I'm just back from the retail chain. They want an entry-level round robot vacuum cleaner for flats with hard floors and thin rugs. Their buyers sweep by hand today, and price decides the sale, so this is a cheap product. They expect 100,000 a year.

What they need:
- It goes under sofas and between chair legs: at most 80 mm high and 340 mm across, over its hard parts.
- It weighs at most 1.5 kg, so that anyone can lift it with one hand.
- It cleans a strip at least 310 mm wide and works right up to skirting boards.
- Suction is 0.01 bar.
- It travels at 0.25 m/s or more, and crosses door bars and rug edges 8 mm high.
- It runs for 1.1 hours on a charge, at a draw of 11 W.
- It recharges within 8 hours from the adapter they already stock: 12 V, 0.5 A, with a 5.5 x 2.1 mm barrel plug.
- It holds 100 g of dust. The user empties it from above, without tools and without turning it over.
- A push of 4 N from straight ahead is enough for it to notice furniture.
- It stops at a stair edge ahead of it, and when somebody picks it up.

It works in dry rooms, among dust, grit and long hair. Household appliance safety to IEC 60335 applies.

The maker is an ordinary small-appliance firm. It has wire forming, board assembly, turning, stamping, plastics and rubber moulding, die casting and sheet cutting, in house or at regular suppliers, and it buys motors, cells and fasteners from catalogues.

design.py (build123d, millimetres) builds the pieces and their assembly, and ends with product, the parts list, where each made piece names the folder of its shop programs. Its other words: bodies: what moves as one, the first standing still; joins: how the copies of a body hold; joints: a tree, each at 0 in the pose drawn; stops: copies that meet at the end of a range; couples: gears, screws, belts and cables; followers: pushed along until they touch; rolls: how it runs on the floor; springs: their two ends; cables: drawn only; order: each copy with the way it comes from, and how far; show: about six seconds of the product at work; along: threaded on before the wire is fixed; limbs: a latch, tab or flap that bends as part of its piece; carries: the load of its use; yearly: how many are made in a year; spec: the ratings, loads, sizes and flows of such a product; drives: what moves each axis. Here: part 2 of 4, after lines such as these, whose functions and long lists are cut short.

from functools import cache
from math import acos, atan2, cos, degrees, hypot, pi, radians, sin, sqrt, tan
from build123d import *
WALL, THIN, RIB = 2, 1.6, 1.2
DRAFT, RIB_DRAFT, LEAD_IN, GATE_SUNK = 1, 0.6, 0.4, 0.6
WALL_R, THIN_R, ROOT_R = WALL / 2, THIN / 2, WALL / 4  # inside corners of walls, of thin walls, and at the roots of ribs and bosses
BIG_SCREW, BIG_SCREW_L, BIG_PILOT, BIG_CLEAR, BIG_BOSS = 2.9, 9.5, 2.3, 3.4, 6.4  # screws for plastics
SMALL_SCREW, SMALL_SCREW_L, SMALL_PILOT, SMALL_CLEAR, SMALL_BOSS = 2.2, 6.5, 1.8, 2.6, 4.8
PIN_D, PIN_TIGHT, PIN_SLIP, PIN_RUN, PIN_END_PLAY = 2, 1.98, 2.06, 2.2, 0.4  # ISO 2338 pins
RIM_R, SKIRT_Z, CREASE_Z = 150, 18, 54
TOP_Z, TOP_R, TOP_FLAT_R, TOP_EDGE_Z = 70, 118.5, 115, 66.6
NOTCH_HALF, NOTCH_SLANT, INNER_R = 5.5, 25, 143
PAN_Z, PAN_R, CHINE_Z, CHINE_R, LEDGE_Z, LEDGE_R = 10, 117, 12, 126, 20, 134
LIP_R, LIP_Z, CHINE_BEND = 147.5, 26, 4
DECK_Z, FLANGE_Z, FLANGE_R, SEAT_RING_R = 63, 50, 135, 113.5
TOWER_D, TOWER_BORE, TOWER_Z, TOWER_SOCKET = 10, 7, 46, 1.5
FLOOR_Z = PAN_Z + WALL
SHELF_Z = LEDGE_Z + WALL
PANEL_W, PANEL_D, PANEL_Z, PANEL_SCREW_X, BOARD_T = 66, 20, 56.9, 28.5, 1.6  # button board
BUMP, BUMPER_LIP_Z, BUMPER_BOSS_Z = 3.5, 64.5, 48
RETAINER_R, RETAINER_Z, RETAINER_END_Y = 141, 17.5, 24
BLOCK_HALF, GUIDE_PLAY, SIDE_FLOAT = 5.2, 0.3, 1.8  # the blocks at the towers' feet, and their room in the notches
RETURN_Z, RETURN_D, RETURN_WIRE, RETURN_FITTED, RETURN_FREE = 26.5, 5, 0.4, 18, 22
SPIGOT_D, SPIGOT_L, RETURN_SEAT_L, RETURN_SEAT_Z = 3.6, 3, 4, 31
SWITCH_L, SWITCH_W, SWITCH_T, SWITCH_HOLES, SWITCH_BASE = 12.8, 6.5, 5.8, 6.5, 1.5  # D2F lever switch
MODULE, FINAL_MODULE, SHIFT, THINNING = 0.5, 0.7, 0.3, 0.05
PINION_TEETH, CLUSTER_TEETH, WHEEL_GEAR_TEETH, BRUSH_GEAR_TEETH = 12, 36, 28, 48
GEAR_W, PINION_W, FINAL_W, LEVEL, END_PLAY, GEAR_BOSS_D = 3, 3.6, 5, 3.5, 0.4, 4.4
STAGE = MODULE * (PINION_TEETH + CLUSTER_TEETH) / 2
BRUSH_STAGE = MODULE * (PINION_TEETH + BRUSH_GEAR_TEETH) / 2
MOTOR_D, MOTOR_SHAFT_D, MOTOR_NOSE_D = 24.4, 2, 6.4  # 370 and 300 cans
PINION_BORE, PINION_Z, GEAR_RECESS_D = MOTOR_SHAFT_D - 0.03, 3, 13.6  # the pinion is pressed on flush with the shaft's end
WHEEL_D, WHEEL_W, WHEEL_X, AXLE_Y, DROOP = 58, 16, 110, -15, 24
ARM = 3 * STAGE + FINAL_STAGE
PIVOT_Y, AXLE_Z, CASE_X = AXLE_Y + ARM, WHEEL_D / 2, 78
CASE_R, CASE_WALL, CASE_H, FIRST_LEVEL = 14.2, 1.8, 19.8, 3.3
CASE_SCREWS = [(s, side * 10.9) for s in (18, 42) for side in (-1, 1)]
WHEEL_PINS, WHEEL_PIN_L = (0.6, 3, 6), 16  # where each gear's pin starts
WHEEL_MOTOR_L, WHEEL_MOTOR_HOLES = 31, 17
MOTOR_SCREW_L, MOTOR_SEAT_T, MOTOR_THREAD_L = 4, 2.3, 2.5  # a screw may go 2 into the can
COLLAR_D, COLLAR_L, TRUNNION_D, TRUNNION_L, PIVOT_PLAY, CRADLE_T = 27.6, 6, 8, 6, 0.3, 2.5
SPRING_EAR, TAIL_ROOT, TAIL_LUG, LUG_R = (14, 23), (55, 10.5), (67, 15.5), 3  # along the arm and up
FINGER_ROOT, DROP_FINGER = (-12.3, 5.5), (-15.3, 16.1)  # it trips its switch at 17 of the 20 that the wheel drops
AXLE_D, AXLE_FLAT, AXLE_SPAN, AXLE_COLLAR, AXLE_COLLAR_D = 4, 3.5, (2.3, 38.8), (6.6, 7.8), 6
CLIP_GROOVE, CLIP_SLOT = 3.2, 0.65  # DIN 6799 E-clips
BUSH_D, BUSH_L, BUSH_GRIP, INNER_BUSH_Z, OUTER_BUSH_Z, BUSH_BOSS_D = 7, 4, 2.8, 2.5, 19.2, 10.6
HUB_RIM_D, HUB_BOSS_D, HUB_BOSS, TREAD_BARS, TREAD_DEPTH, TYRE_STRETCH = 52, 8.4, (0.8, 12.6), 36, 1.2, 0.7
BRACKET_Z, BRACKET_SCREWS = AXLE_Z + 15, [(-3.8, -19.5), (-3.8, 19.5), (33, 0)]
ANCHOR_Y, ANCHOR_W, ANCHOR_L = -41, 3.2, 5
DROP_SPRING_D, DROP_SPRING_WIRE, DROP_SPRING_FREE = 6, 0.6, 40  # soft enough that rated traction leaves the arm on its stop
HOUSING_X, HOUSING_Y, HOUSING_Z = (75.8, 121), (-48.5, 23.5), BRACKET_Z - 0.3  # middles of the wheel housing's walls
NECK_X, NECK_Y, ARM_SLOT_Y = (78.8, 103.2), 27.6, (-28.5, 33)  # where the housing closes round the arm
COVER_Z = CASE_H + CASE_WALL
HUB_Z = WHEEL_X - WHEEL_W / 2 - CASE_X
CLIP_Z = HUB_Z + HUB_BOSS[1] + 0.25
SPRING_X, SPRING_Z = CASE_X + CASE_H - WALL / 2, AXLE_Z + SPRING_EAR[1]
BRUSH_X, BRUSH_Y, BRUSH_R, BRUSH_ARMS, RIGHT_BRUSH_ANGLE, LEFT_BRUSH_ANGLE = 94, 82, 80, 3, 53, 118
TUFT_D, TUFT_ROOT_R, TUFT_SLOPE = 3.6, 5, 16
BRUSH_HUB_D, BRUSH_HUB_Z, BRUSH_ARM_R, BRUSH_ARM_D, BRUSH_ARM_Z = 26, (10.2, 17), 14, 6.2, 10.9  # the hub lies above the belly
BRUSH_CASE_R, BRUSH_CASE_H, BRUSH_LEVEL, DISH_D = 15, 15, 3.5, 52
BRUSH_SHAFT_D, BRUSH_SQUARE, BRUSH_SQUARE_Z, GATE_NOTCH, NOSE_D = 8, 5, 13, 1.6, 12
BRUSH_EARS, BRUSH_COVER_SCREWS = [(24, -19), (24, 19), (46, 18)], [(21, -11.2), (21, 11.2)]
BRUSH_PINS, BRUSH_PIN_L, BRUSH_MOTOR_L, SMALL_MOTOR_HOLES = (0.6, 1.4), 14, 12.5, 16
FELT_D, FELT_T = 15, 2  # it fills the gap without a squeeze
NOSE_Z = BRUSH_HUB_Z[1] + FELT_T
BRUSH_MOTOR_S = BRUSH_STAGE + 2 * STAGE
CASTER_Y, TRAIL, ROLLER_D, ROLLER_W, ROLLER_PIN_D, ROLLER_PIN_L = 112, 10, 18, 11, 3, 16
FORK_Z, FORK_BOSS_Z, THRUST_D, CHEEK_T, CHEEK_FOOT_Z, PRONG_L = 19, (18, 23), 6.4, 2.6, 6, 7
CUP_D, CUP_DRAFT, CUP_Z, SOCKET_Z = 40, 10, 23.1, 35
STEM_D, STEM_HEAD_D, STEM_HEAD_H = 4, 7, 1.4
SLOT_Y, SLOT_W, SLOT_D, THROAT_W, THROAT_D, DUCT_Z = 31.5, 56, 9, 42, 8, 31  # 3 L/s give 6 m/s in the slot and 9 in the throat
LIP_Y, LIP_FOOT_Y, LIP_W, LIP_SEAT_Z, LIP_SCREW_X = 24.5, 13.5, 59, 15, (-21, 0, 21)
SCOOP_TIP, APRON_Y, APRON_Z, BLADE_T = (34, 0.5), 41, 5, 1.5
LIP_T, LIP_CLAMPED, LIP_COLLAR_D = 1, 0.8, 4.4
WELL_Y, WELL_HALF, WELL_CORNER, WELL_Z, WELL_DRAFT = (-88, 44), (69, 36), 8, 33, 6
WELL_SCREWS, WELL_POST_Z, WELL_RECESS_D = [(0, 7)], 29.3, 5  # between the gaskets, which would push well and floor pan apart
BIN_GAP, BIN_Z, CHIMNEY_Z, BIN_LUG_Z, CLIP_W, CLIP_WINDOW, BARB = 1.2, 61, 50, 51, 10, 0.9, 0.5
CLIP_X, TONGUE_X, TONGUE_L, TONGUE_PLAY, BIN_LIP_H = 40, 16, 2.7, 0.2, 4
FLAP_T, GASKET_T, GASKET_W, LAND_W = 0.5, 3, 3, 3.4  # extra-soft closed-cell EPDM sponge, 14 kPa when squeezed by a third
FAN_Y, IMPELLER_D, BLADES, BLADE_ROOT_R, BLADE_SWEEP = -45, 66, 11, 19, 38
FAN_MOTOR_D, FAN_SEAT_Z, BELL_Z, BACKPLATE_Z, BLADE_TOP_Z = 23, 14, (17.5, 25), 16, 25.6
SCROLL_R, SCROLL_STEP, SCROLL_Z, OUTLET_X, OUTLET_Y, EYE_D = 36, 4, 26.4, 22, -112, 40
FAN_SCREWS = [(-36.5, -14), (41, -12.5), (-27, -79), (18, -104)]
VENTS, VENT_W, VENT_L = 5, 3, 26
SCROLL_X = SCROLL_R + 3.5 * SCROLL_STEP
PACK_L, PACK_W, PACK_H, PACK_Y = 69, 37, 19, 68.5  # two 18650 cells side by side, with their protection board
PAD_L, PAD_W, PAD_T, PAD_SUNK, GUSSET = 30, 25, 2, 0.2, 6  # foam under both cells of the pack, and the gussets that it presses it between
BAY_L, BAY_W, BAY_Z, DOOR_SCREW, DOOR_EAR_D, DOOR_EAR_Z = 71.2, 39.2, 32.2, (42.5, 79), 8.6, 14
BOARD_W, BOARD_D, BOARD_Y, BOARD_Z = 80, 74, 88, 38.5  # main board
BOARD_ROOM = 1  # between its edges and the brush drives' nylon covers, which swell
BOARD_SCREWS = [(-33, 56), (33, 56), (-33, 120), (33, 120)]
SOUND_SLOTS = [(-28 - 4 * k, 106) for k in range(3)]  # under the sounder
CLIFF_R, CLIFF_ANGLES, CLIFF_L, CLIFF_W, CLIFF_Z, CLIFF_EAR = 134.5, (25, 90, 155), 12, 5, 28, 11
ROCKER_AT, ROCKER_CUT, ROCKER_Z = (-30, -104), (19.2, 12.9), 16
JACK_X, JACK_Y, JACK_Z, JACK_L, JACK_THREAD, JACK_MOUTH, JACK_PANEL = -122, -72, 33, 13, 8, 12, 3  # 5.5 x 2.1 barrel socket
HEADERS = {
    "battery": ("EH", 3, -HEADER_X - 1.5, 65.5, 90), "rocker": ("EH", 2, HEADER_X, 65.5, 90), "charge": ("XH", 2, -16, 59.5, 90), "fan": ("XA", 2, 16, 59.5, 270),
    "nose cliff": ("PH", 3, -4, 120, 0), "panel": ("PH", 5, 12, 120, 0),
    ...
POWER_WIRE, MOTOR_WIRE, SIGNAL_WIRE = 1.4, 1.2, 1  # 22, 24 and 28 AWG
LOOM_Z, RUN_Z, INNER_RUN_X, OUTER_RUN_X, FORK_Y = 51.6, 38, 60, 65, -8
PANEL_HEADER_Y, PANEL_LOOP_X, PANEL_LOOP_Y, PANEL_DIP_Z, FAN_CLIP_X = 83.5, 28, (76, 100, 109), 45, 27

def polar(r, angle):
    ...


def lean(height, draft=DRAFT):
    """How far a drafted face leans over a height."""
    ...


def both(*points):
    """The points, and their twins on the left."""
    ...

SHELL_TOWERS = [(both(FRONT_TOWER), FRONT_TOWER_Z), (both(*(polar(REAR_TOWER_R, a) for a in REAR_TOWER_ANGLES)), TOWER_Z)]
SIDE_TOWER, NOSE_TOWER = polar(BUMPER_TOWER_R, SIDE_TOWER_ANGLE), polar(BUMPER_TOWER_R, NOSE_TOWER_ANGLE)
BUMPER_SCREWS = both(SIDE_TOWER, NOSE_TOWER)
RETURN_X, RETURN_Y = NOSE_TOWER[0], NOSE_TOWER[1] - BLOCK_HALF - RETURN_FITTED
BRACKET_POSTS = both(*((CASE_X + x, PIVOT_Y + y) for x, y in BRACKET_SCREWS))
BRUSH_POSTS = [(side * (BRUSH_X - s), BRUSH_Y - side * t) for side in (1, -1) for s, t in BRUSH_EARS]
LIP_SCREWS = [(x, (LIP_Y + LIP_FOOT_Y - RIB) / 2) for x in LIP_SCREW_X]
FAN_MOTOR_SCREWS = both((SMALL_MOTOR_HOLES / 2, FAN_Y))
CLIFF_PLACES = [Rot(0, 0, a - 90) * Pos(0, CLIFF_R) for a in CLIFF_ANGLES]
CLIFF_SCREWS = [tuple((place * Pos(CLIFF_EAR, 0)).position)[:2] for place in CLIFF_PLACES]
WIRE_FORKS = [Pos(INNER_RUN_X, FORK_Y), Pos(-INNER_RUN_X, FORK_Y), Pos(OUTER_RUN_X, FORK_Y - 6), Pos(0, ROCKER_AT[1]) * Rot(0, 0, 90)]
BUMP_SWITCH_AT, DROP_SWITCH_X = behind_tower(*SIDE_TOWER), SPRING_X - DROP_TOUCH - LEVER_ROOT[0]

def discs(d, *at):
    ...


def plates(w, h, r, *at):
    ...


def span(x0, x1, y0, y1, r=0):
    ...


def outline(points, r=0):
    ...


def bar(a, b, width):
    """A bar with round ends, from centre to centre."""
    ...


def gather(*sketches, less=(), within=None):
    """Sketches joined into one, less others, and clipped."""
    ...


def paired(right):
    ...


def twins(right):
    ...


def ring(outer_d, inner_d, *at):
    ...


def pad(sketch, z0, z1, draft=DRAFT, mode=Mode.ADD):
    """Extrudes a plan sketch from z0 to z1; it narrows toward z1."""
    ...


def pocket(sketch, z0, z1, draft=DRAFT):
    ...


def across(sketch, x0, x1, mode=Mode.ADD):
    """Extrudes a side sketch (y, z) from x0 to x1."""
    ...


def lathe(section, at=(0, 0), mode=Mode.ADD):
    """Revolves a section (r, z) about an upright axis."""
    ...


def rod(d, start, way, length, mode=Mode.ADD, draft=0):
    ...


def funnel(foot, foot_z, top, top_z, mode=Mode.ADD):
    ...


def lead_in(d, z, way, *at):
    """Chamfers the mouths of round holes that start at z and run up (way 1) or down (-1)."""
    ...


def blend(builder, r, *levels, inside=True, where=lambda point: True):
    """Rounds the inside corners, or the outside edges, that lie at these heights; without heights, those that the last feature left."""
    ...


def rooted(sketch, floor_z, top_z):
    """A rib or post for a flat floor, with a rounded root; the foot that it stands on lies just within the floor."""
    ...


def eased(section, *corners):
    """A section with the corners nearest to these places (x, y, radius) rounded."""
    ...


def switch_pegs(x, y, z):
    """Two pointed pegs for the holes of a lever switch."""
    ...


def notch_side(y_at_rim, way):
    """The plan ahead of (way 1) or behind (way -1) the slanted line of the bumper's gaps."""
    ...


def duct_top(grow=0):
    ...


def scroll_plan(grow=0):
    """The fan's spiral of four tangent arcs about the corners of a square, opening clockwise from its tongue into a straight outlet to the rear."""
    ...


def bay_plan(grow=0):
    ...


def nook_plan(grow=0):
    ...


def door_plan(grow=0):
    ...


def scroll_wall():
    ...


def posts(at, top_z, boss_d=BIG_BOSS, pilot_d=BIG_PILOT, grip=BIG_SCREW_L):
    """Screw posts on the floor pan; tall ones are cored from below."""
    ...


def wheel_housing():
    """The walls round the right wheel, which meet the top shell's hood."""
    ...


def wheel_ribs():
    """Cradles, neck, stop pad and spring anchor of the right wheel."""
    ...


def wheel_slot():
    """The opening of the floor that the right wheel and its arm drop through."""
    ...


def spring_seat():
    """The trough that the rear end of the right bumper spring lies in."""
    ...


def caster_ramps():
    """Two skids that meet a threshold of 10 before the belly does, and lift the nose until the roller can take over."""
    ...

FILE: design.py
def pack_gussets():
    """Gussets in the roof of the bay, which centre the cells by their round."""
    rear, front, top = PACK_Y - BAY_W / 2, PACK_Y + BAY_W / 2, BAY_Z + 0.5
    with BuildPart() as gussets:
        pad(paired(span(PAD_L / 2, PAD_L / 2 + THIN, rear, front)), top, BAY_Z - GUSSET, RIB_DRAFT)
        between = outline([(rear, BAY_Z - GUSSET), (front, BAY_Z - GUSSET), (front - GUSSET - 0.5, top), (rear + GUSSET + 0.5, top)])
        across(between, -BAY_L, BAY_L, Mode.SUBTRACT)
    return gussets.part


def wire_fork():
    """A post whose slot a pair of wires is pressed into."""
    with BuildPart() as fork:
        spread = 2 * lean(RUN_Z + 2 - PAN_Z, RIB_DRAFT)
        add(rooted(plates(6.2 + spread, THIN + spread, 0), FLOOR_Z, RUN_Z + 3))
        pocket(plates(2 * POWER_WIRE + 0.3, 2 * WALL, 0), RUN_Z + 3, RUN_Z - POWER_WIRE / 2 - 0.1, RIB_DRAFT)
    return fork.part


@cache
def make_chassis():
    root, brushes, caster = PAN_Z + 1, both((BRUSH_X, BRUSH_Y)), (0, CASTER_Y)
    fan, door_screws, belly = (0, FAN_Y), both(DOOR_SCREW), [(PAN_R, PAN_Z), (CHINE_R, CHINE_Z), (LEDGE_R, LEDGE_Z)]
    at_cliffs = lambda sketch: gather(*(place * sketch for place in CLIFF_PLACES))
    with BuildPart() as chassis:
        # Floor pan, ledge and lip; the belly is turned off once all that stands on it is there
        lip_root, chine, heel = (LIP_R - 1.8, SHELF_Z), (CHINE_R - 1, CHINE_Z + 1.8), (PAN_R - 0.2, FLOOR_Z)
        lathe(eased([(0, PAN_Z), (LIP_R, PAN_Z), (LIP_R, LEDGE_Z), (LIP_R - 0.1, LIP_Z), (LIP_R - 1.7, LIP_Z), lip_root, (LEDGE_R - 0.8, SHELF_Z), chine, heel, (0, FLOOR_Z)],
                    (*lip_root, ROOT_R), (*chine, CHINE_BEND), (*heel, CHINE_BEND)))
        # Wheel bays and bumper spring seats
        add(twins(wheel_housing()))
        blend(chassis, THIN_R)
        pocket(paired(span(CASE_X - 5, NECK_X[1] - WALL / 2, PIVOT_Y - CASE_R - 0.4, PIVOT_Y)), FLOOR_Z, HOUSING_Z, -RIB_DRAFT)
        add(twins(wheel_ribs()) + twins(spring_seat()))
        # Outsides of the brush dishes, caster cup, battery bay, duct, lip seat, switch pocket and motor seat
        pad(discs(DISH_D + 3.6, *brushes), root, SHELF_Z, 27)
        blend(chassis, WALL_R, where=lambda point: hypot(point.X, point.Y) < LEDGE_R)
        pad(discs(CUP_D + 2 * THIN, caster), root, CUP_Z + WALL, CUP_DRAFT)
        blend(chassis, WALL_R)
        pad(discs(STEM_D + 2 * WALL, caster), CUP_Z + WALL, SOCKET_Z)
        blend(chassis, WALL_R)
        pad(door_plan(WALL), root, FLOOR_Z + WALL, 0)
        pad(gather(bay_plan(WALL), nook_plan(WALL)), FLOOR_Z + WALL, BAY_Z + WALL)
        blend(chassis, WALL, BAY_Z + WALL, inside=False)
        pad(discs(DOOR_EAR_D + 2 * THIN, *door_screws), root, DOOR_EAR_Z + WALL)
        pad(discs(SMALL_BOSS, *door_screws), DOOR_EAR_Z + WALL, LEDGE_Z + 1)
        funnel(plates(SLOT_W + 2 * WALL, THROAT_D + 2 * (LAND_W + lean(DUCT_Z - root)), 5, (0, SLOT_Y)), root, duct_top(), DUCT_Z)
        blend(chassis, WALL_R)
        pad(span(-LIP_W / 2 - WALL - 0.4, LIP_W / 2 + WALL + 0.4, LIP_FOOT_Y - WALL - 0.5, LIP_Y + WALL + 0.4, 2), root, LIP_SEAT_Z + WALL)
        blend(chassis, ROOT_R)
        pad(discs(SMALL_BOSS, *LIP_SCREWS), LIP_SEAT_Z + WALL, SHELF_Z)
        blend(chassis, ROOT_R)
        pad(plates(ROCKER_CUT[0] + 10, ROCKER_CUT[1] + 10, 4, ROCKER_AT), root, ROCKER_Z + THIN)
        blend(chassis, WALL_R)
        pad(discs(FAN_MOTOR_D + 3, fan), root, FAN_SEAT_Z, 0)
        # A web that spares the mould a thin blade behind the cup
        pad(plates(12, 4, 0, (0, CASTER_Y - CUP_D / 2 - 1)), root, FLOOR_Z + 4.5)
        # Scroll with the way for the fan's leads, sensor pockets, socket panel and screw towers
        add(scroll_wall())
        blend(chassis, THIN_R)
        pocket(plates(8, 2 * MOTOR_WIRE + 0.6, 0, (SCROLL_X, FAN_Y)), SCROLL_Z, FLOOR_Z, RIB_DRAFT)
        pad(plates(3, RIB, 0, *((FAN_CLIP_X, FAN_Y + way * (MOTOR_WIRE + 0.05 + RIB / 2)) for way in (1, -1))), root, FLOOR_Z + WALL, 0)
        pad(at_cliffs(plates(CLIFF_L + 3.8, CLIFF_W + 3.8, 1)), root, CLIFF_Z, RIB_DRAFT)
        pad(discs(SMALL_BOSS, *CLIFF_SCREWS), LEDGE_Z, CLIFF_Z, RIB_DRAFT)
        add(rooted(span(JACK_X - 0.1, JACK_X + JACK_PANEL + 0.1, JACK_Y - 7.5, JACK_Y + 7.5), SHELF_Z, JACK_Z + 8))
        for places, top_z in SHELL_TOWERS:
            pad(discs(TOWER_D + 0.4, *places), root, top_z + TOWER_SOCKET)
            blend(chassis, ROOT_R)
        # Posts, pegs and wire forks
        add([place * wire_fork() for place in WIRE_FORKS])
        posts(BRACKET_POSTS, BRACKET_Z)
        posts(BRUSH_POSTS, SHELF_Z)
        posts(FAN_SCREWS, SCROLL_Z)
        posts(WELL_SCREWS, WELL_POST_Z, SMALL_BOSS + 0.8, SMALL_PILOT, SMALL_SCREW_L)
        posts(BOARD_SCREWS[2:], BOARD_Z, SMALL_BOSS + 0.8, SMALL_PILOT, SMALL_SCREW_L)
        pad(discs(SMALL_BOSS + 0.4, *BOARD_SCREWS[:2]), BAY_Z + WALL - 1.5, BOARD_Z)
        for x, y in both(BUMP_SWITCH_AT):
            pad(discs(3.6, (x - SWITCH_HOLES / 2, y), (x + SWITCH_HOLES / 2, y)), root, SHELF_Z, RIB_DRAFT)
            switch_pegs(x, y, SHELF_Z)
        lathe(eased([*belly, (RIM_R + 10, LEDGE_Z), (RIM_R + 10, PAN_Z)], (LEDGE_R, LEDGE_Z, WALL_R)), mode=Mode.SUBTRACT)
        add(caster_ramps())
        blend(chassis, ROOT_R)
        # The front stands back behind the bumper, and has a wall
        pocket(gather(notch_side(-NOTCH_HALF - WALL - 1, 1), less=[discs(2 * INNER_R)]), LEDGE_Z, LIP_Z, 0)
        pad(gather(ring(2 * INNER_R, 2 * (INNER_R - WALL)), within=span(-RIM_R, RIM_R, -14, RIM_R)), SHELF_Z, FLANGE_Z - 0.2, RIB_DRAFT)
        blend(chassis, ROOT_R, where=lambda point: hypot(point.X, point.Y) < INNER_R - WALL + 0.1)
        # Notches for the bumper's towers: those at the nose guide it by their outer flanks, those at the sides stop it and let it swing
        (side_x, side_y), (nose_x, nose_y), back = SIDE_TOWER, NOSE_TOWER, BLOCK_HALF + BUMP
        notches = paired(gather(span(side_x - BLOCK_HALF - SIDE_FLOAT, RIM_R, side_y - back, side_y + BLOCK_HALF),
                                span(nose_x - BLOCK_HALF - 1, nose_x + BLOCK_HALF + GUIDE_PLAY, nose_y - back - GUIDE_PLAY, RIM_R)))
        pocket(notches, PAN_Z, SHELF_Z, 0)
        pocket(gather(notches, paired(span(side_x + WALL, RIM_R, side_y - back - WALL, side_y))), SHELF_Z, FLANGE_Z, -DRAFT)
        # Hollows that open downward
        for at, d, top_z, draft_angle in (*((at, DISH_D, LEDGE_Z, 27) for at in brushes), (caster, CUP_D, CUP_Z, CUP_DRAFT)):
            corner = (d / 2 - lean(top_z - PAN_Z, draft_angle), top_z)
            lathe(eased([(0, PAN_Z), (d / 2, PAN_Z), corner, (0, top_z)], (*corner, WALL_R)), at, Mode.SUBTRACT)
        pocket(door_plan(), PAN_Z, FLOOR_Z, 0)
        pocket(bay_plan(), FLOOR_Z, BAY_Z)
        pocket(nook_plan(), FLOOR_Z, BAY_Z)
        blend(chassis, THIN_R, BAY_Z)
        add(pack_gussets())
        pocket(discs(DOOR_EAR_D - 0.2, *door_screws), FLOOR_Z, DOOR_EAR_Z, 0)
        funnel(plates(SLOT_W, SLOT_D, 2.5, (0, SLOT_Y)), PAN_Z, plates(THROAT_W, THROAT_D, 2, (0, SLOT_Y)), DUCT_Z, Mode.SUBTRACT)
        pocket(span(-LIP_W / 2 - 0.4, LIP_W / 2 + 0.4, LIP_FOOT_Y - 0.4, LIP_Y + 0.4, 0.5), PAN_Z, LIP_SEAT_Z)
        pocket(plates(ROCKER_CUT[0] + 6, ROCKER_CUT[1] + 6, 2, ROCKER_AT), PAN_Z, ROCKER_Z)
        blend(chassis, WALL_R)
        pocket(discs(FAN_MOTOR_D - 1, fan), PAN_Z, FAN_SEAT_Z - WALL, 0)
        pocket(at_cliffs(plates(CLIFF_L - 0.6, CLIFF_W + 0.2, 1)), PAN_Z, SHELF_Z, 2)
        # Openings and holes
        pocket(paired(wheel_slot()), PAN_Z, LEDGE_Z + 1, 0)
        pocket(plates(VENT_W, VENT_L, 1.4, *((OUTLET_X + (k + 0.5) * (SCROLL_X - OUTLET_X) / VENTS,
                                              OUTLET_Y + 2 + VENT_L / 2) for k in range(VENTS))), PAN_Z, FLOOR_Z + 1, 0)
        pocket(plates(WALL, 12, 0.9, *SOUND_SLOTS), PAN_Z, FLOOR_Z + 1, 0)
        pocket(plates(*ROCKER_CUT, 0, ROCKER_AT), ROCKER_Z, ROCKER_Z + THIN, 0)
        pocket(discs(NOSE_D + 0.3, *brushes), LEDGE_Z, SHELF_Z, 0)
        pocket(discs(STEM_D + 0.2, caster), CUP_Z, SOCKET_Z, 0)
        lead_in(STEM_D + 0.2, CUP_Z, 1, caster)
        lead_in(NOSE_D + 0.3, SHELF_Z, -1, *brushes)
        pocket(Pos(*HEADERS["battery"][2:4]) * Rot(0, 0, -90) * shroud_plan("EH", 3, -0.7), BAY_Z, BAY_Z + WALL, 0)
        pocket(discs(2.4, *FAN_MOTOR_SCREWS), FAN_SEAT_Z - WALL, FAN_SEAT_Z, 0)
        pocket(at_cliffs(plates(CLIFF_L + 0.5, CLIFF_W + 0.5, 0)), CLIFF_Z, SHELF_Z, RIB_DRAFT)
        for places, top_z in SHELL_TOWERS:
            pocket(discs(TOWER_BORE, *places), PAN_Z, top_z - WALL)
            pocket(discs(BIG_CLEAR, *places), top_z - WALL, top_z, 0)
            pocket(discs(BIG_BOSS, *places), top_z, top_z + TOWER_SOCKET, -10)
        pocket(discs(SMALL_PILOT, *CLIFF_SCREWS), CLIFF_Z, SHELF_Z, 0)
        pocket(discs(SMALL_PILOT, *BOARD_SCREWS[:2]), BOARD_Z, BOARD_Z + BOARD_T - SMALL_SCREW_L - 0.5, 0)
        pocket(discs(SMALL_PILOT, *door_screws, *LIP_SCREWS), DOOR_EAR_Z, SHELF_Z, 0)
        across(discs(JACK_THREAD + 0.2, (JACK_Y, JACK_Z)), JACK_X - 1, JACK_X + JACK_PANEL + 1, Mode.SUBTRACT)
    return chassis.part


@cache
def make_retainer():
    top, (side_x, side_y), (nose_x, nose_y) = RETAINER_Z + WALL, SIDE_TOWER, NOSE_TOWER
    stop_blocks = paired(span(side_x - BLOCK_HALF, side_x, side_y - BLOCK_HALF, side_y + BLOCK_HALF))
    guide_blocks = paired(span(nose_x - BLOCK_HALF, nose_x + BLOCK_HALF, nose_y - BLOCK_HALF, nose_y))
    with BuildPart() as retainer:
        strip = gather(ring(2 * LIP_R, 2 * RETAINER_R), within=span(-RIM_R, RIM_R, RETAINER_END_Y, RIM_R))
        pad(gather(strip, discs(TOWER_D, *BUMPER_SCREWS), stop_blocks, guide_blocks), RETAINER_Z, top, 0)
        pad(gather(ring(2 * (RETAINER_R + 2 * THIN), 2 * (RETAINER_R + THIN)), within=strip, less=[discs(TOWER_BORE + 2, *BUMPER_SCREWS)]),
            RETAINER_Z, RETAINER_Z - 3.5)  # stiffening rib
        pad(discs(TOWER_D, *BUMPER_SCREWS), top, BUMPER_BOSS_Z + TOWER_SOCKET)
        # The stop blocks pass under the switches' levers; the guide blocks carry the springs' spigots
        pad(stop_blocks, top, SHELF_Z, 0)
        pad(guide_blocks, top, RETURN_SEAT_Z, RIB_DRAFT)
        for side in (1, -1):
            rod(SPIGOT_D, (side * RETURN_X, nose_y - BLOCK_HALF + 1, RETURN_Z), (0, -1, 0), SPIGOT_L + 1)
        pocket(discs(TOWER_BORE, *BUMPER_SCREWS), RETAINER_Z, BUMPER_BOSS_Z - WALL)
        pocket(discs(BIG_CLEAR, *BUMPER_SCREWS), BUMPER_BOSS_Z - WALL, BUMPER_BOSS_Z, 0)
        pocket(discs(BIG_BOSS - 0.2, *BUMPER_SCREWS), BUMPER_BOSS_Z, BUMPER_BOSS_Z + TOWER_SOCKET, -10)
    return retainer.part


@cache
def make_battery_door():
    ears = both(DOOR_SCREW)
    with BuildPart() as door:
        pad(door_plan(-0.4), PAN_Z, FLOOR_Z, 0)
        pad(discs(DOOR_EAR_D - 0.7, *ears), FLOOR_Z, DOOR_EAR_Z, 0)
        pocket(discs(5, *ears), PAN_Z, DOOR_EAR_Z - THIN, 0)
        pocket(discs(SMALL_CLEAR, *ears), PAN_Z, DOOR_EAR_Z, 0)
        pocket(plates(PAD_L + 1, PAD_W + 1, 2.5, (0, PACK_Y)), FLOOR_Z, FLOOR_Z - PAD_SUNK, 0)
    return door.part


@cache
def make_battery_pad():
    with BuildPart() as foam:
        pad(plates(PAD_L, PAD_W, 2), 0, PAD_T, 0)
    return foam.part


@cache
def make_suction_lip():
    """A rubber nozzle round the slot: a scoop behind, a cheek at each end, and an apron in front that crumbs pass under."""
    (tip_y, tip_z), rear_y, front_y = SCOOP_TIP, SLOT_Y - SLOT_D / 2, SLOT_Y + SLOT_D / 2
    top, under, half = PAN_Z - 0.1, PAN_Z - BLADE_T, LIP_W / 2
    flange = [(LIP_Y - BLADE_T, LIP_SEAT_Z - LIP_T), (LIP_FOOT_Y, LIP_SEAT_Z - LIP_T), (LIP_FOOT_Y, LIP_SEAT_Z), (LIP_Y - 0.1, LIP_SEAT_Z)]
    scoop = outline([*flange, (LIP_Y, top), (rear_y, top), SCOOP_TIP, (tip_y - 1.2, tip_z), (rear_y - 0.8, under), (LIP_Y - BLADE_T + 0.1, under)])
    apron = outline([(front_y, top), (APRON_Y, top), (APRON_Y - 0.2, APRON_Z), (APRON_Y - BLADE_T, APRON_Z), (APRON_Y - BLADE_T - 0.1, under), (front_y, under)])
    cheek = outline([(rear_y, top), (rear_y - 0.8, under), (tip_y - 1.2, tip_z), SCOOP_TIP, (front_y, APRON_Z), (APRON_Y - BLADE_T, APRON_Z), (APRON_Y - BLADE_T, top)])
    with BuildPart() as lip:
        across(gather(scoop, apron, cheek), -half, half)
        between_cheeks = gather(span(rear_y - 1, APRON_Y, 0, PAN_Z), less=[scoop, apron])
        across(between_cheeks, BLADE_T - half, half - BLADE_T, Mode.SUBTRACT)
        pocket(discs(LIP_COLLAR_D + 0.4, *LIP_SCREWS), LIP_SEAT_Z, LIP_SEAT_Z - LIP_T, 0)
    return lip.part


@cache
def make_lip_bar():
    """Its collars pass through the rubber and take the screws' force."""
    face = LIP_SEAT_Z - LIP_CLAMPED
    with BuildPart() as clamp:
        pad(span(1 - LIP_W / 2, LIP_W / 2 - 1, LIP_FOOT_Y, LIP_Y - 1.7, 1), face, face - WALL, 0)
        pad(discs(LIP_COLLAR_D, *LIP_SCREWS), face, LIP_SEAT_Z, 0)
        pocket(discs(SMALL_CLEAR, *LIP_SCREWS), LIP_SEAT_Z, PAN_Z, 0)
    return clamp.part


# Gears


def teeth(module, count, shift, first=0, addendum=1):
    """An involute wheel of 20 degrees, with the middle of its first tooth at an angle."""
    pressure, pitch_r = radians(20), module * count / 2
    base_r, root_r, tip_r = pitch_r * cos(pressure), pitch_r - module * (1.25 - shift), pitch_r + module * (addendum + shift)
    involute = lambda a: tan(a) - a
    thickness = module * (pi / 2 + 2 * shift * tan(pressure)) - THINNING
    half = lambda r: degrees(thickness / (2 * pitch_r) + involute(pressure) - involute(acos(min(base_r / r, 1))))
    flank = (root_r, (max(base_r, root_r) + tip_r) / 2 - 0.15 * module, tip_r)
    with BuildSketch() as sketch:
        with BuildLine():
            edges = []
            for k in range(count):
                middle = first + 360 * k / count
                rising, falling = ([polar(r, middle + way * half(r)) for r in flank] for way in (-1, 1))
                following = polar(root_r, middle + 360 / count - half(root_r))
                edges += [Edge.make_three_point_arc(*rising), Edge.make_line(rising[2], falling[2]), Edge.make_three_point_arc(*falling[::-1]),
                          Edge.make_line(falling[0], following)]
            add(edges)
        make_face()
    return sketch.sketch


def pinion_teeth(module=MODULE):
    return teeth(module, PINION_TEETH, SHIFT, addendum=0.9)


def wheel_teeth(count, module=MODULE):
    return teeth(module, count, -SHIFT, 180 / count)


@cache
def make_pinion():
    with BuildPart() as pinion:
        pad(pinion_teeth(), 0, PINION_W, 0)
        pocket(discs(PINION_BORE), 0, PINION_W, 0)
        pocket(discs(MOTOR_SHAFT_D + 0.4), 0, 0.3, 35)
    return pinion.part


def cluster(module, pinion_w):
    with BuildPart() as gear:
        pad(wheel_teeth(CLUSTER_TEETH), 0, GEAR_W, 0)
        pad(pinion_teeth(module), GEAR_W, GEAR_W + pinion_w, 0)
        pocket(ring(GEAR_RECESS_D, 5.4), 0, GEAR_W - THIN, 0)
        pocket(discs(PIN_RUN), 0, GEAR_W + pinion_w, 0)
        lead_in(PIN_RUN, 0, 1)
        lead_in(PIN_RUN, GEAR_W + pinion_w, -1)
    return gear.part


@cache
def make_cluster_gear():
    return cluster(MODULE, PINION_W)


@cache
def make_final_cluster():
    return cluster(FINAL_MODULE, FINAL_W + 0.6)


@cache
def make_wheel_gear():
    with BuildPart() as gear:
        pad(wheel_teeth(WHEEL_GEAR_TEETH, FINAL_MODULE), 0, FINAL_W, 0)
        pad(discs(AXLE_D + 3.6), 0, -6, RIB_DRAFT)
        pocket(ring(GEAR_RECESS_D, AXLE_D + 3.6), FINAL_W, WALL, 0)
        pocket(discs(AXLE_D - 0.08), FINAL_W, -6, 0)
        pocket(discs(AXLE_D + 0.5), -6, -5.6, 40)
    return gear.part


@cache
def make_brush_gear():
    """The last wheel of the brush drive, with its shaft; z as in the brush case."""
    shoulder, tip = BRUSH_HUB_Z[1] + 0.2 - SHELF_Z, BRUSH_SQUARE_Z - SHELF_Z
    with BuildPart() as gear:
        pad(wheel_teeth(BRUSH_GEAR_TEETH), BRUSH_LEVEL, BRUSH_LEVEL + GEAR_W, 0)
        pocket(ring(19, BRUSH_SHAFT_D), BRUSH_LEVEL + GEAR_W, BRUSH_LEVEL + THIN, 0)
        pad(discs(BRUSH_SHAFT_D), BRUSH_LEVEL, shoulder, RIB_DRAFT)
        pad(discs(BRUSH_SHAFT_D - 1), BRUSH_LEVEL + GEAR_W, BRUSH_CASE_H - END_PLAY / 2, RIB_DRAFT)
        pad(plates(BRUSH_SQUARE, BRUSH_SQUARE, 0.5), shoulder, tip, RIB_DRAFT)
        pocket(discs(4), BRUSH_CASE_H, shoulder + 4, RIB_DRAFT)
        pocket(discs(SMALL_PILOT), tip, shoulder + 2.5, RIB_DRAFT)
        pocket(span(0, BRUSH_SQUARE, -GATE_NOTCH / 2, GATE_NOTCH / 2), tip, tip + GATE_SUNK, 0)  # notch that the gate's stub lies in
    return gear.part


# Wheel arms

GEAR_LEVELS = [FIRST_LEVEL + k * LEVEL for k in range(4)]
GEAR_TOPS = [GEAR_LEVELS[0] + GEAR_W + PINION_W, GEAR_LEVELS[1] + GEAR_W + PINION_W, GEAR_LEVELS[2] + GEAR_W + FINAL_W + 0.6]
GEAR_AXES = [((k + 1) * STAGE, 0) for k in range(3)]


def case_plan(grow=0):
    return bar((0, 0), (ARM, 0), 2 * (CASE_R + grow))


def bush_seat(floor_z, way):
    """A press seat on the axle's line, with a lead-in."""
    tight, grip_z = discs(BUSH_D - 0.08, (ARM, 0)), floor_z + way * BUSH_GRIP
    pocket(tight, floor_z, grip_z, 0)
    pocket(tight, grip_z, floor_z + way * BUSH_L, -15)


@cache
def make_left_wheel_case():
    motor_screws, rim = [(0, side * WHEEL_MOTOR_HOLES / 2) for side in (1, -1)], CASE_H - WALL
    with BuildPart() as case:
        pad(case_plan(), CASE_H, 0, RIB_DRAFT)
        pad(discs(COLLAR_D), 0, -COLLAR_L)
        # Spring ear, tail lug and the finger that works the drop switch
        ear = gather(bar((SPRING_EAR[0], CASE_R - 1), SPRING_EAR, 8), less=[discs(3, SPRING_EAR)])
        pad(gather(ear, bar(TAIL_ROOT, TAIL_LUG, 2 * LUG_R), bar(FINGER_ROOT, DROP_FINGER, 2 * WALL)), CASE_H, rim, 0)
        pocket(case_plan(-CASE_WALL), CASE_H, CASE_WALL, RIB_DRAFT)
        blend(case, CASE_WALL / 2, CASE_WALL)
        pocket(discs(MOTOR_D + 0.4), -COLLAR_L, 0)
        blend(case, THIN_R)
        pad(discs(SMALL_BOSS - 0.4, *CASE_SCREWS), CASE_H, CASE_WALL, -RIB_DRAFT)
        blend(case, ROOT_R)
        pocket(discs(SMALL_PILOT, *CASE_SCREWS), CASE_H, CASE_H - SMALL_SCREW_L, RIB_DRAFT)
        pocket(discs(SMALL_CLEAR, *CASE_SCREWS), 0, CASE_H - SMALL_SCREW_L - THIN, RIB_DRAFT)
        # Seats of the motor's screws, the pins and the bush
        pad(plates(9, 2 * (CASE_R - THIN), 0), CASE_WALL, MOTOR_SEAT_T, 0)
        for at, level, pin_z in zip(GEAR_AXES, GEAR_LEVELS, WHEEL_PINS):
            pad(discs(GEAR_BOSS_D, at), CASE_WALL, level - END_PLAY / 2, RIB_DRAFT)
            blend(case, ROOT_R)
            pocket(discs(PIN_TIGHT, at), level, pin_z, 0)
            lead_in(PIN_TIGHT, level - END_PLAY / 2, -1, at)
        # The tallest boss is cored from outside
        pocket(discs(PIN_SLIP, GEAR_AXES[-1]), 0, WHEEL_PINS[-1] - RIB, RIB_DRAFT)
        pad(discs(BUSH_BOSS_D, (ARM, 0)), CASE_WALL, INNER_BUSH_Z + BUSH_L - 0.2, RIB_DRAFT)
        blend(case, ROOT_R)
        bush_seat(INNER_BUSH_Z, 1)
        pocket(discs(AXLE_D + 1, (ARM, 0)), INNER_BUSH_Z, CASE_WALL - 0.2, 0)
        pocket(gather(discs(MOTOR_NOSE_D + 0.1), discs(3.4, *motor_screws)), 0, MOTOR_SEAT_T, 0)
        lead_in(MOTOR_NOSE_D + 0.1, 0, 1)
    return case.part


@cache
def make_right_wheel_case():
    with BuildPart() as case:
        add(mirror(make_left_wheel_case(), about=Plane.XZ, mode=Mode.PRIVATE))
    return case.part


@cache
def make_wheel_case_cover():
    bush_top = OUTER_BUSH_Z + BUSH_L
    with BuildPart() as cover:
        pad(case_plan(), CASE_H, COVER_Z, 0)
        lip = gather(case_plan(-CASE_WALL - 0.1), less=[case_plan(-CASE_WALL - 1.1), discs(SMALL_BOSS + 0.4, *CASE_SCREWS)])
        pad(lip, CASE_H, CASE_H - 0.8, 0)
        pad(discs(TRUNNION_D), COVER_Z, COVER_Z + TRUNNION_L, RIB_DRAFT)
        pocket(discs(TRUNNION_D - 2 * THIN), COVER_Z + TRUNNION_L, COVER_Z, RIB_DRAFT)
        # The last pin bears the most, and runs on through the wall into a closed boss
        pad(discs(GEAR_BOSS_D, GEAR_AXES[-1]), COVER_Z, WHEEL_PINS[-1] + WHEEL_PIN_L + PIN_END_PLAY + RIB, RIB_DRAFT)
        for at, top, pin_z in zip(GEAR_AXES, GEAR_TOPS, WHEEL_PINS):
            pad(discs(GEAR_BOSS_D, at), CASE_H, top + END_PLAY / 2, RIB_DRAFT)
            pocket(discs(PIN_SLIP, at), pin_z + WHEEL_PIN_L + PIN_END_PLAY, top, -RIB_DRAFT)
            lead_in(PIN_SLIP + 0.1, top + END_PLAY / 2, 1, at)
        pad(discs(BUSH_BOSS_D, (ARM, 0)), OUTER_BUSH_Z + 0.2, bush_top + 1, RIB_DRAFT)
        bush_seat(bush_top, -1)
        pocket(gather(discs(AXLE_D + 1, (ARM, 0)), discs(SMALL_CLEAR, *CASE_SCREWS)), CASE_H, bush_top + 1, 0)
    return cover.part

@cache
def make_wheel_bracket():
    """Built on the pivot axis at the motor's face, z up."""
    low, (inner_x, reach), outer = BRACKET_Z - AXLE_Z, BRACKET_SCREWS[1], BRACKET_SCREWS[2]
    with BuildPart() as bracket:
        for x0, half, seat_d, foot in ((-PIVOT_PLAY - CRADLE_T, CASE_R, COLLAR_D, 5.3), (COVER_Z + PIVOT_PLAY, 5, TRUNNION_D, 2.3)):
            pad(span(x0, x0 + CRADLE_T, -half, half), low, foot, RIB_DRAFT)
            across(discs(seat_d + PIVOT_PLAY), x0 - 1, x0 + CRADLE_T + 1, Mode.SUBTRACT)
        pad(gather(bar((inner_x, -reach), (inner_x, reach), 7.2), bar((0, 0), outer, 10)), low, low + WALL, 0)
        switch_pegs(DROP_SWITCH_X - CASE_X, 0, low + WALL)
        pocket(discs(BIG_CLEAR, *BRACKET_SCREWS), low, low + WALL, 0)
    return bracket.part


def flatted(d, across_flat):
    return gather(discs(d), within=span(-d, d, -d, across_flat - d / 2))


@cache
def make_axle():
    (start, end), (collar, collar_top), r, groove = AXLE_SPAN, AXLE_COLLAR, AXLE_D / 2, CLIP_GROOVE / 2
    with BuildPart() as axle:
        lathe([(0, start), (r - 0.4, start), (r, start + 0.4), (r, collar), (AXLE_COLLAR_D / 2, collar), (AXLE_COLLAR_D / 2, collar_top), (r, collar_top),
               (r, CLIP_Z), (groove, CLIP_Z), (groove, CLIP_Z + CLIP_SLOT), (r, CLIP_Z + CLIP_SLOT), (r, end - 0.4), (r - 0.4, end), (0, end)])
        pocket(span(-AXLE_D, AXLE_D, AXLE_FLAT - r, AXLE_D), HUB_Z + HUB_BOSS[0], end, 0)
    return axle.part


@cache
def make_wheel_hub():
    r, middle, (boss_z, web_top) = HUB_RIM_D / 2, WHEEL_W / 2, HUB_BOSS
    web, draft = web_top - THIN, lean(middle)
    with BuildPart() as hub:
        lathe([(0, boss_z), (HUB_BOSS_D / 2 - draft, boss_z), (HUB_BOSS_D / 2, web), (r - THIN - 0.3, web), (r - THIN - 0.1, 0), (r - draft, 0),
               (r, middle - 1), (r + 0.7, middle - 0.7),
               (r + 0.7, middle + 0.7), (r, middle + 1), (r - draft, WHEEL_W), (r - THIN - 0.1, WHEEL_W), (r - THIN - 0.3, web_top), (0, web_top)])
        pad(gather(*(Rot(0, 0, a) * plates(HUB_RIM_D - 2, RIB, 0) for a in (0, 60, 120))), web, WHEEL_W / 4, RIB_DRAFT)
        bore = flatted(AXLE_D + 0.08, AXLE_FLAT + 0.08)
        pocket(bore, boss_z, web_top, 0)
        pocket(bore, boss_z + LEAD_IN, boss_z, -40)
    return hub.part


@cache
def make_tyre():
    r, middle, pitch = HUB_RIM_D / 2 - TYRE_STRETCH, WHEEL_W / 2, 360 / TREAD_BARS
    with BuildPart() as tyre:
        lathe([(r, 0), (WHEEL_D / 2, 0), (WHEEL_D / 2, WHEEL_W), (r, WHEEL_W), (r, middle + 1.2), (r + 0.8, middle + 0.8), (r + 0.8, middle - 0.8),
               (r, middle - 1.2)])
        with BuildSketch():
            with PolarLocations(WHEEL_D / 2, TREAD_BARS, pitch / 2):
                Rectangle(2 * TREAD_DEPTH, 2)
        extrude(amount=WHEEL_W, mode=Mode.SUBTRACT)
    return tyre.part


def tube(outer_d, inner_d, length):
    with BuildPart() as part:
        pad(ring(outer_d, inner_d), 0, length, 0)
    return part.part


# One hook lies in the eye of the arm's ear, the other round the anchor peg
DROP_SPRING_Y = PIVOT_Y - SPRING_EAR[0] - 0.9
DROP_SPRING_FITTED = DROP_SPRING_Y - ANCHOR_Y + ANCHOR_L / 2 - lean(SPRING_Z - PAN_Z - 1, RIB_DRAFT) + DROP_SPRING_WIRE / 2


@cache
def make_wheel_spring():
    return tube(DROP_SPRING_D, DROP_SPRING_D - 2 * DROP_SPRING_WIRE, DROP_SPRING_FITTED)


@cache
def make_bumper_spring():
    return tube(RETURN_D, RETURN_D - 2 * RETURN_WIRE, RETURN_FITTED)



BRUSH_AXES = [(BRUSH_STAGE + k * STAGE, 0) for k in range(2)]
BRUSH_GEAR_TOPS = [BRUSH_LEVEL + (k + 1) * LEVEL + GEAR_W for k in range(2)]


def brush_case_plan(grow=0):
    return bar((0, 0), (BRUSH_MOTOR_S, 0), 2 * (BRUSH_CASE_R + grow))


@cache
def make_brush_case():
    with BuildPart() as case:
        pad(brush_case_plan(), 0, BRUSH_CASE_H, RIB_DRAFT)
        pad(gather(*(bar((min(s, BRUSH_MOTOR_S + 4), t / 2), (s, t), 7.6) for s, t in BRUSH_EARS)), 0, WALL, 0)
        pocket(brush_case_plan(-THIN - 0.1), BRUSH_CASE_H, THIN, RIB_DRAFT)
        pad(discs(SMALL_BOSS - 0.4, *BRUSH_COVER_SCREWS), BRUSH_CASE_H, THIN, -RIB_DRAFT)
        pocket(discs(SMALL_PILOT, *BRUSH_COVER_SCREWS), BRUSH_CASE_H, BRUSH_CASE_H - SMALL_SCREW_L, RIB_DRAFT)
        pocket(discs(SMALL_CLEAR, *BRUSH_COVER_SCREWS), 0, BRUSH_CASE_H - SMALL_SCREW_L - THIN, RIB_DRAFT)
        pocket(discs(BIG_CLEAR, *BRUSH_EARS), 0, WALL, 0)
        # The nose is the shaft's bearing, and locates the case in the chassis
        pad(discs(NOSE_D), 0, NOSE_Z - SHELF_Z, RIB_DRAFT)
        pad(discs(NOSE_D - 1), THIN, BRUSH_LEVEL - END_PLAY / 2, 0)
        pocket(discs(BRUSH_SHAFT_D + 0.25), BRUSH_LEVEL, NOSE_Z - SHELF_Z, RIB_DRAFT)
        for at, top, pin_z in zip(BRUSH_AXES, BRUSH_GEAR_TOPS, BRUSH_PINS):
            seat = top - GEAR_W - PINION_W - END_PLAY / 2
            pad(discs(GEAR_BOSS_D, at), THIN, seat, RIB_DRAFT)
            pocket(discs(PIN_TIGHT, at), seat, pin_z, 0)
            lead_in(PIN_TIGHT, seat, -1, at)
    return case.part


@cache
def make_brush_case_cover():
    motor, top = (BRUSH_MOTOR_S, 0), BRUSH_CASE_H + CASE_WALL
    with BuildPart() as cover:
        beside_board = span(-RIM_R, BRUSH_X - BOARD_W / 2 - BOARD_ROOM, -RIM_R, RIM_R)
        pad(gather(brush_case_plan(-0.1), within=beside_board), BRUSH_CASE_H, top, 0)
        lip = gather(brush_case_plan(-THIN - 0.2), less=[brush_case_plan(-THIN - 1.2), discs(SMALL_BOSS + 0.4, *BRUSH_COVER_SCREWS)])
        pad(lip, BRUSH_CASE_H, BRUSH_CASE_H - 1, 0)
        pad(ring(BRUSH_SHAFT_D + 2.2, BRUSH_SHAFT_D - 0.9), BRUSH_CASE_H, BRUSH_CASE_H - 3, 0)
        lead_in(BRUSH_SHAFT_D - 0.9, BRUSH_CASE_H - 3, 1)
        for at, gear_top, pin_z in zip(BRUSH_AXES, BRUSH_GEAR_TOPS, BRUSH_PINS):
            pad(discs(GEAR_BOSS_D, at), BRUSH_CASE_H, gear_top + END_PLAY / 2, RIB_DRAFT)
            pocket(discs(PIN_SLIP, at), gear_top, pin_z + BRUSH_PIN_L + PIN_END_PLAY, 0)
            lead_in(PIN_SLIP, gear_top + END_PLAY / 2, 1, at)
        motor_screws = [(BRUSH_MOTOR_S, side * SMALL_MOTOR_HOLES / 2) for side in (1, -1)]
        pad(discs(SMALL_BOSS, *motor_screws), BRUSH_CASE_H, top - MOTOR_SEAT_T, 0)
        pocket(gather(discs(MOTOR_NOSE_D + 0.1, motor), discs(2.4, *motor_screws), discs(SMALL_CLEAR, *BRUSH_COVER_SCREWS)), top - MOTOR_SEAT_T, top, 0)
        lead_in(MOTOR_NOSE_D + 0.1, top, -1, motor)
    return cover.part


def tuft_z(r):
    """Height of a free tuft's middle; its tip would lie under the floor."""
    return BRUSH_ARM_Z + lean(BRUSH_ARM_R - r, TUFT_SLOPE)


TUFT_PLACES = [Rot(0, 0, 360 * k / BRUSH_ARMS) * Pos(TUFT_ROOT_R, 0, tuft_z(TUFT_ROOT_R)) * Rot(0, 90 + TUFT_SLOPE, 0) for k in range(BRUSH_ARMS)]


@cache
def make_tuft():
    held, reach, fall = BRUSH_ARM_R - TUFT_ROOT_R + 1, BRUSH_R - TUFT_ROOT_R, tuft_z(TUFT_ROOT_R) - TUFT_D / 2
    length, lift = polar(hypot(reach, fall), TUFT_SLOPE - degrees(atan2(fall, reach)))
    with BuildPart() as tuft:
        with BuildLine(Plane.XZ) as path:
            Line((0, 0), (0, held))
            TangentArc((0, held), (-lift, length), tangent=(0, 1))
        sweep(discs(TUFT_D), path.line)
    return tuft.part


@cache
def make_brush_hub():
    (low, high), r, seat = BRUSH_HUB_Z, BRUSH_HUB_D / 2, BRUSH_SQUARE_Z
    with BuildPart() as hub:
        lathe([(0, seat - THIN), (2.5, seat - THIN), (2.6, low), (4.3, low), (4.4, high - WALL - 0.5), (r - 3.6, high - WALL - 0.5),
               (r - 1.8, seat - 0.5), (r - 1.7, low), (r - 0.1, low),
               (r, tuft_z(r)), (r - 0.4, seat + 1), (r - 3, high), (0, high)])
        for place in TUFT_PLACES:
            extrude(place * Pos(0, 0, -RIB) * discs(BRUSH_ARM_D), amount=BRUSH_ARM_R - TUFT_ROOT_R + 2 * WALL, taper=DRAFT)
        # The arms' ends lean back both ways from the tuft, most below it, where a threshold meets them
        lathe([(BRUSH_ARM_R - 2.5, low - 4), (BRUSH_ARM_R, tuft_z(BRUSH_ARM_R)), (BRUSH_ARM_R - 0.4, high), (2 * r, high), (2 * r, low - 4)], mode=Mode.SUBTRACT)
        webs = gather(*(Rot(0, 0, 360 * k / BRUSH_ARMS) * span(3, r, -BRUSH_ARM_D / 2, BRUSH_ARM_D / 2) for k in range(BRUSH_ARMS)), within=discs(BRUSH_HUB_D - 3))
        pad(webs, tuft_z(r), high - WALL, -DRAFT)
        for place in TUFT_PLACES:
            extrude(place * discs(TUFT_D), amount=BRUSH_ARM_R, mode=Mode.SUBTRACT)
        pocket(plates(BRUSH_SQUARE + 0.1, BRUSH_SQUARE + 0.1, 0.4), high, seat, RIB_DRAFT)
        pocket(plates(BRUSH_SQUARE + 0.1 + 2 * LEAD_IN, BRUSH_SQUARE + 0.1 + 2 * LEAD_IN, 0.9), high, high - LEAD_IN - 0.1, 45)
        # The square stands on four corner pads; the cross between them clears its gate whichever way it goes in
        pocket(gather(plates(BRUSH_SQUARE, GATE_NOTCH, 0), plates(GATE_NOTCH, BRUSH_SQUARE, 0)), seat, seat - GATE_SUNK, RIB_DRAFT)
        pocket(discs(SMALL_CLEAR), seat, low, 0)
    return hub.part


@cache
def make_felt_washer():
    return tube(FELT_D, BRUSH_SHAFT_D, FELT_T)


# Caster


def roller_clip():
    """The slot that the roller's pin clicks into from below. A slit frees the front prong, whose barb the pin passes at a finger's pull."""
    r, foot = ROLLER_PIN_D / 2 + 0.1, CHEEK_FOOT_Z - ROLLER_D / 2 - 0.1
    barb = ROLLER_PIN_D - BARB - r
    slot = outline([(-r, 0), (-r, foot + 1), (-r - 0.5, foot), (r + 0.2, foot), (barb, -r - 0.2), (barb, 0.2 - r), (r, -0.6), (r, PRONG_L), (r - 1, PRONG_L), (r - 1, 0)])
    return Pos(-TRAIL, ROLLER_D / 2) * gather(discs(2 * r), slot)


@cache
def make_caster_fork():
    """Built on the swivel axis, with the roller trailing toward -y."""
    cheek_x, (boss_z, top_z), prong_y, prong_z = ROLLER_W / 2 + 0.3, FORK_BOSS_Z, ROLLER_PIN_D / 2 + 0.1 + THIN - TRAIL, ROLLER_D / 2 + PRONG_L
    rear_y, half = -TRAIL - 4.5, cheek_x + CHEEK_T + 0.5
    with BuildPart() as fork:
        side_view = outline([(rear_y, FORK_Z), (rear_y + 0.3, ROLLER_D / 2 - 1), (rear_y + 1.3, CHEEK_FOOT_Z), (prong_y - 0.1, CHEEK_FOOT_Z), (prong_y + 0.1, prong_z), (3, FORK_Z)])
        across(side_view, -half, half)
        pad(paired(span(cheek_x - 0.1, cheek_x + CHEEK_T, rear_y - 1, STEM_D)), FORK_Z, CHEEK_FOOT_Z - 1, RIB_DRAFT, Mode.INTERSECT)
        across(roller_clip(), -half, half, Mode.SUBTRACT)
        pad(span(-half, half, rear_y - 0.5, STEM_D + WALL, 1.5), FORK_Z, FORK_Z + WALL, 0)
        # The boss grips the stem, and its narrow top is the thrust ring
        pad(discs(STEM_D + 2 * WALL), FORK_Z, boss_z, 0)
        pad(discs(STEM_D + 2 * WALL), FORK_Z + WALL, top_z - 0.5, 0)
        pad(discs(THRUST_D), top_z - 0.5, top_z, 0)
        pocket(discs(STEM_D - 0.08), boss_z, top_z, 0)
        lead_in(STEM_D - 0.08, boss_z, 1)
    return fork.part


@cache
def make_caster_roller():
    r, half, bore = ROLLER_D / 2, ROLLER_W / 2, ROLLER_PIN_D / 2 - 0.04
    with BuildPart() as roller:
        with BuildSketch(Plane.XZ):
            with BuildLine():
                ThreePointArc((r - 1.2, -half), (r, 0), (r - 1.2, half))
                Polyline((r - 1.2, half), (r - 2.8, half), (r - 3, 1), (bore + 1.9, 1), (bore + 1.7, half), (bore, half), (bore, -half),
                         (bore + 1.7, -half), (bore + 1.9, -1), (r - 3, -1), (r - 2.8, -half), (r - 1.2, -half))
            make_face()
        revolve(axis=Axis.Z)
        for way in (1, -1):
            lead_in(2 * bore, -way * half, way)
    return roller.part


STEM_CLIP, STEM_L = SOCKET_Z + 0.3 - FORK_BOSS_Z[0], SOCKET_Z + 2.2 - FORK_BOSS_Z[0]


@cache
def make_caster_stem():
    """z = 0 is the face of the head that bears on the fork."""
    r, head_r, groove = STEM_D / 2, STEM_HEAD_D / 2, CLIP_GROOVE / 2
    with BuildPart() as stem:
        lathe([(0, -STEM_HEAD_H), (head_r - 0.3, -STEM_HEAD_H), (head_r, 0.3 - STEM_HEAD_H), (head_r, 0), (r, 0), (r, STEM_CLIP), (groove, STEM_CLIP),
               (groove, STEM_CLIP + CLIP_SLOT), (r, STEM_CLIP + CLIP_SLOT), (r, STEM_L - 0.4), (r - 0.4, STEM_L), (0, STEM_L)])
    return stem.part


# Fan and bin


@cache
def make_impeller():
    """It turns clockwise, seen from above; six ribs centre its cup on the motor's bell, and the glue lies between them."""
    r, cup_r, plate_top, bell_top = IMPELLER_D / 2, FAN_MOTOR_D / 2 + 0.15, BACKPLATE_Z + RIB + 0.2, BELL_Z[1]
    with BuildSketch() as blade:
        SlotArc(Edge.make_three_point_arc(polar(BLADE_ROOT_R, 0), polar((BLADE_ROOT_R + r) / 2, BLADE_SWEEP * 0.6), polar(r - 1, BLADE_SWEEP)), RIB)
    with BuildPart() as impeller:
        foot, crown = (cup_r + THIN, plate_top), (cup_r + THIN - 0.2, bell_top + 1.4)
        lathe(eased([(0, bell_top), (cup_r, bell_top), (cup_r, BELL_Z[0] + 0.5), (cup_r + 0.6, BACKPLATE_Z), (r, BACKPLATE_Z), (r, plate_top), foot, crown, (0, crown[1])],
                    (cup_r, bell_top, THIN_R), (*foot, WALL_R), (*crown, THIN_R + 1.4)))
        pad(gather(*(Rot(0, 0, 360 * k / BLADES) * blade.sketch for k in range(BLADES))), plate_top, BLADE_TOP_Z, RIB_DRAFT)
        blend(impeller, RIB / 2, plate_top)
        ribs = [Rot(0, 0, a) * span(FAN_MOTOR_D / 2 - 0.02, cup_r + 0.5, -RIB / 2, RIB / 2) for a in range(0, 360, 60)]
        pad(gather(*ribs), bell_top, BELL_Z[0] + 1, 0)
    return impeller.part


@cache
def make_fan_cover():
    fan, top, drum_d = (0, FAN_Y), SCROLL_Z + CASE_WALL, EYE_D + 2 * LAND_W + 1
    with BuildPart() as cover:
        pad(gather(scroll_plan(THIN + 0.6), discs(9, *FAN_SCREWS)), SCROLL_Z, top, 0)
        pad(discs(drum_d, fan), top, DUCT_Z, 0)
        # A tongue shuts the scroll's slot over the leads
        pad(plates(THIN, 2 * MOTOR_WIRE + 0.2, 0, (SCROLL_X + THIN / 2, FAN_Y)), SCROLL_Z, FLOOR_Z + MOTOR_WIRE + 0.2, RIB_DRAFT)
        pocket(discs(drum_d - 2 * CASE_WALL, fan), SCROLL_Z, DUCT_Z - THIN, 0)
        spokes = [Pos(*fan) * Rot(0, 0, a) * plates(EYE_D + 2, 1.4, 0) for a in (0, 60, 120)]
        grille = gather(discs(EYE_D, fan), less=[*spokes, discs(7, fan), ring(EYE_D * 0.62, EYE_D * 0.55, fan)])
        pocket(gather(grille, discs(BIG_CLEAR, *FAN_SCREWS)), SCROLL_Z, DUCT_Z, 0)
    return cover.part


@cache
def make_duct_gasket():
    with BuildPart() as gasket:
        pad(Pos(0, -SLOT_Y) * gather(duct_top(GASKET_W - LAND_W), less=[plates(THROAT_W, THROAT_D, 2, (0, SLOT_Y))]), 0, GASKET_T, 0)
    return gasket.part


@cache
def make_fan_gasket():
    return tube(EYE_D + 2 * GASKET_W + 1, EYE_D + 1, GASKET_T)


def bin_grow(z):
    """How far the bin's outside stands from the well's floor outline."""
    return lean(z - WELL_Z) - BIN_GAP


BIN_REAR_Y, BIN_FRONT_Y = WELL_Y[0] - bin_grow(BIN_Z), WELL_Y[1] + bin_grow(BIN_Z)


def clip_plan(near, far, width=CLIP_W):
    """The two clips, from near to far behind the bin's rim."""
    return paired(span(CLIP_X - width / 2, CLIP_X + width / 2, BIN_REAR_Y - near, BIN_REAR_Y - far))


def tongue_plan(near, far, width=CLIP_W):
    """The cover's two tongues, from near to far ahead of the bin's rim."""
    return paired(span(TONGUE_X - width / 2, TONGUE_X + width / 2, BIN_FRONT_Y + near, BIN_FRONT_Y + far))


def tongue_bridges():
    """The tongues lie loose under these, so that the cover swings up and draws out without bending anything."""
    under, width = BIN_Z + THIN + TONGUE_PLAY, CLIP_W + 1
    side_view = [(-0.8, BIN_Z - 6), (TONGUE_L, BIN_Z - 1), (TONGUE_L, BIN_Z), (TONGUE_L - 0.1, under + THIN), (0.4, under + THIN), (0.3, BIN_Z), (-0.8, BIN_Z)]
    with BuildPart() as bridges:
        across(outline([(BIN_FRONT_Y + y, z) for y, z in side_view]), -RIM_R, RIM_R)
        plan = tongue_plan(-WALL, TONGUE_L + 1, width + 2 * THIN)
        add([pad(plan, BIN_Z, z, RIB_DRAFT, Mode.PRIVATE) for z in (BIN_LUG_Z, TOP_Z)], mode=Mode.INTERSECT)
        pocket(tongue_plan(-WALL, TONGUE_L + 1, width), under, BIN_LUG_Z, -RIB_DRAFT)
    return bridges.part
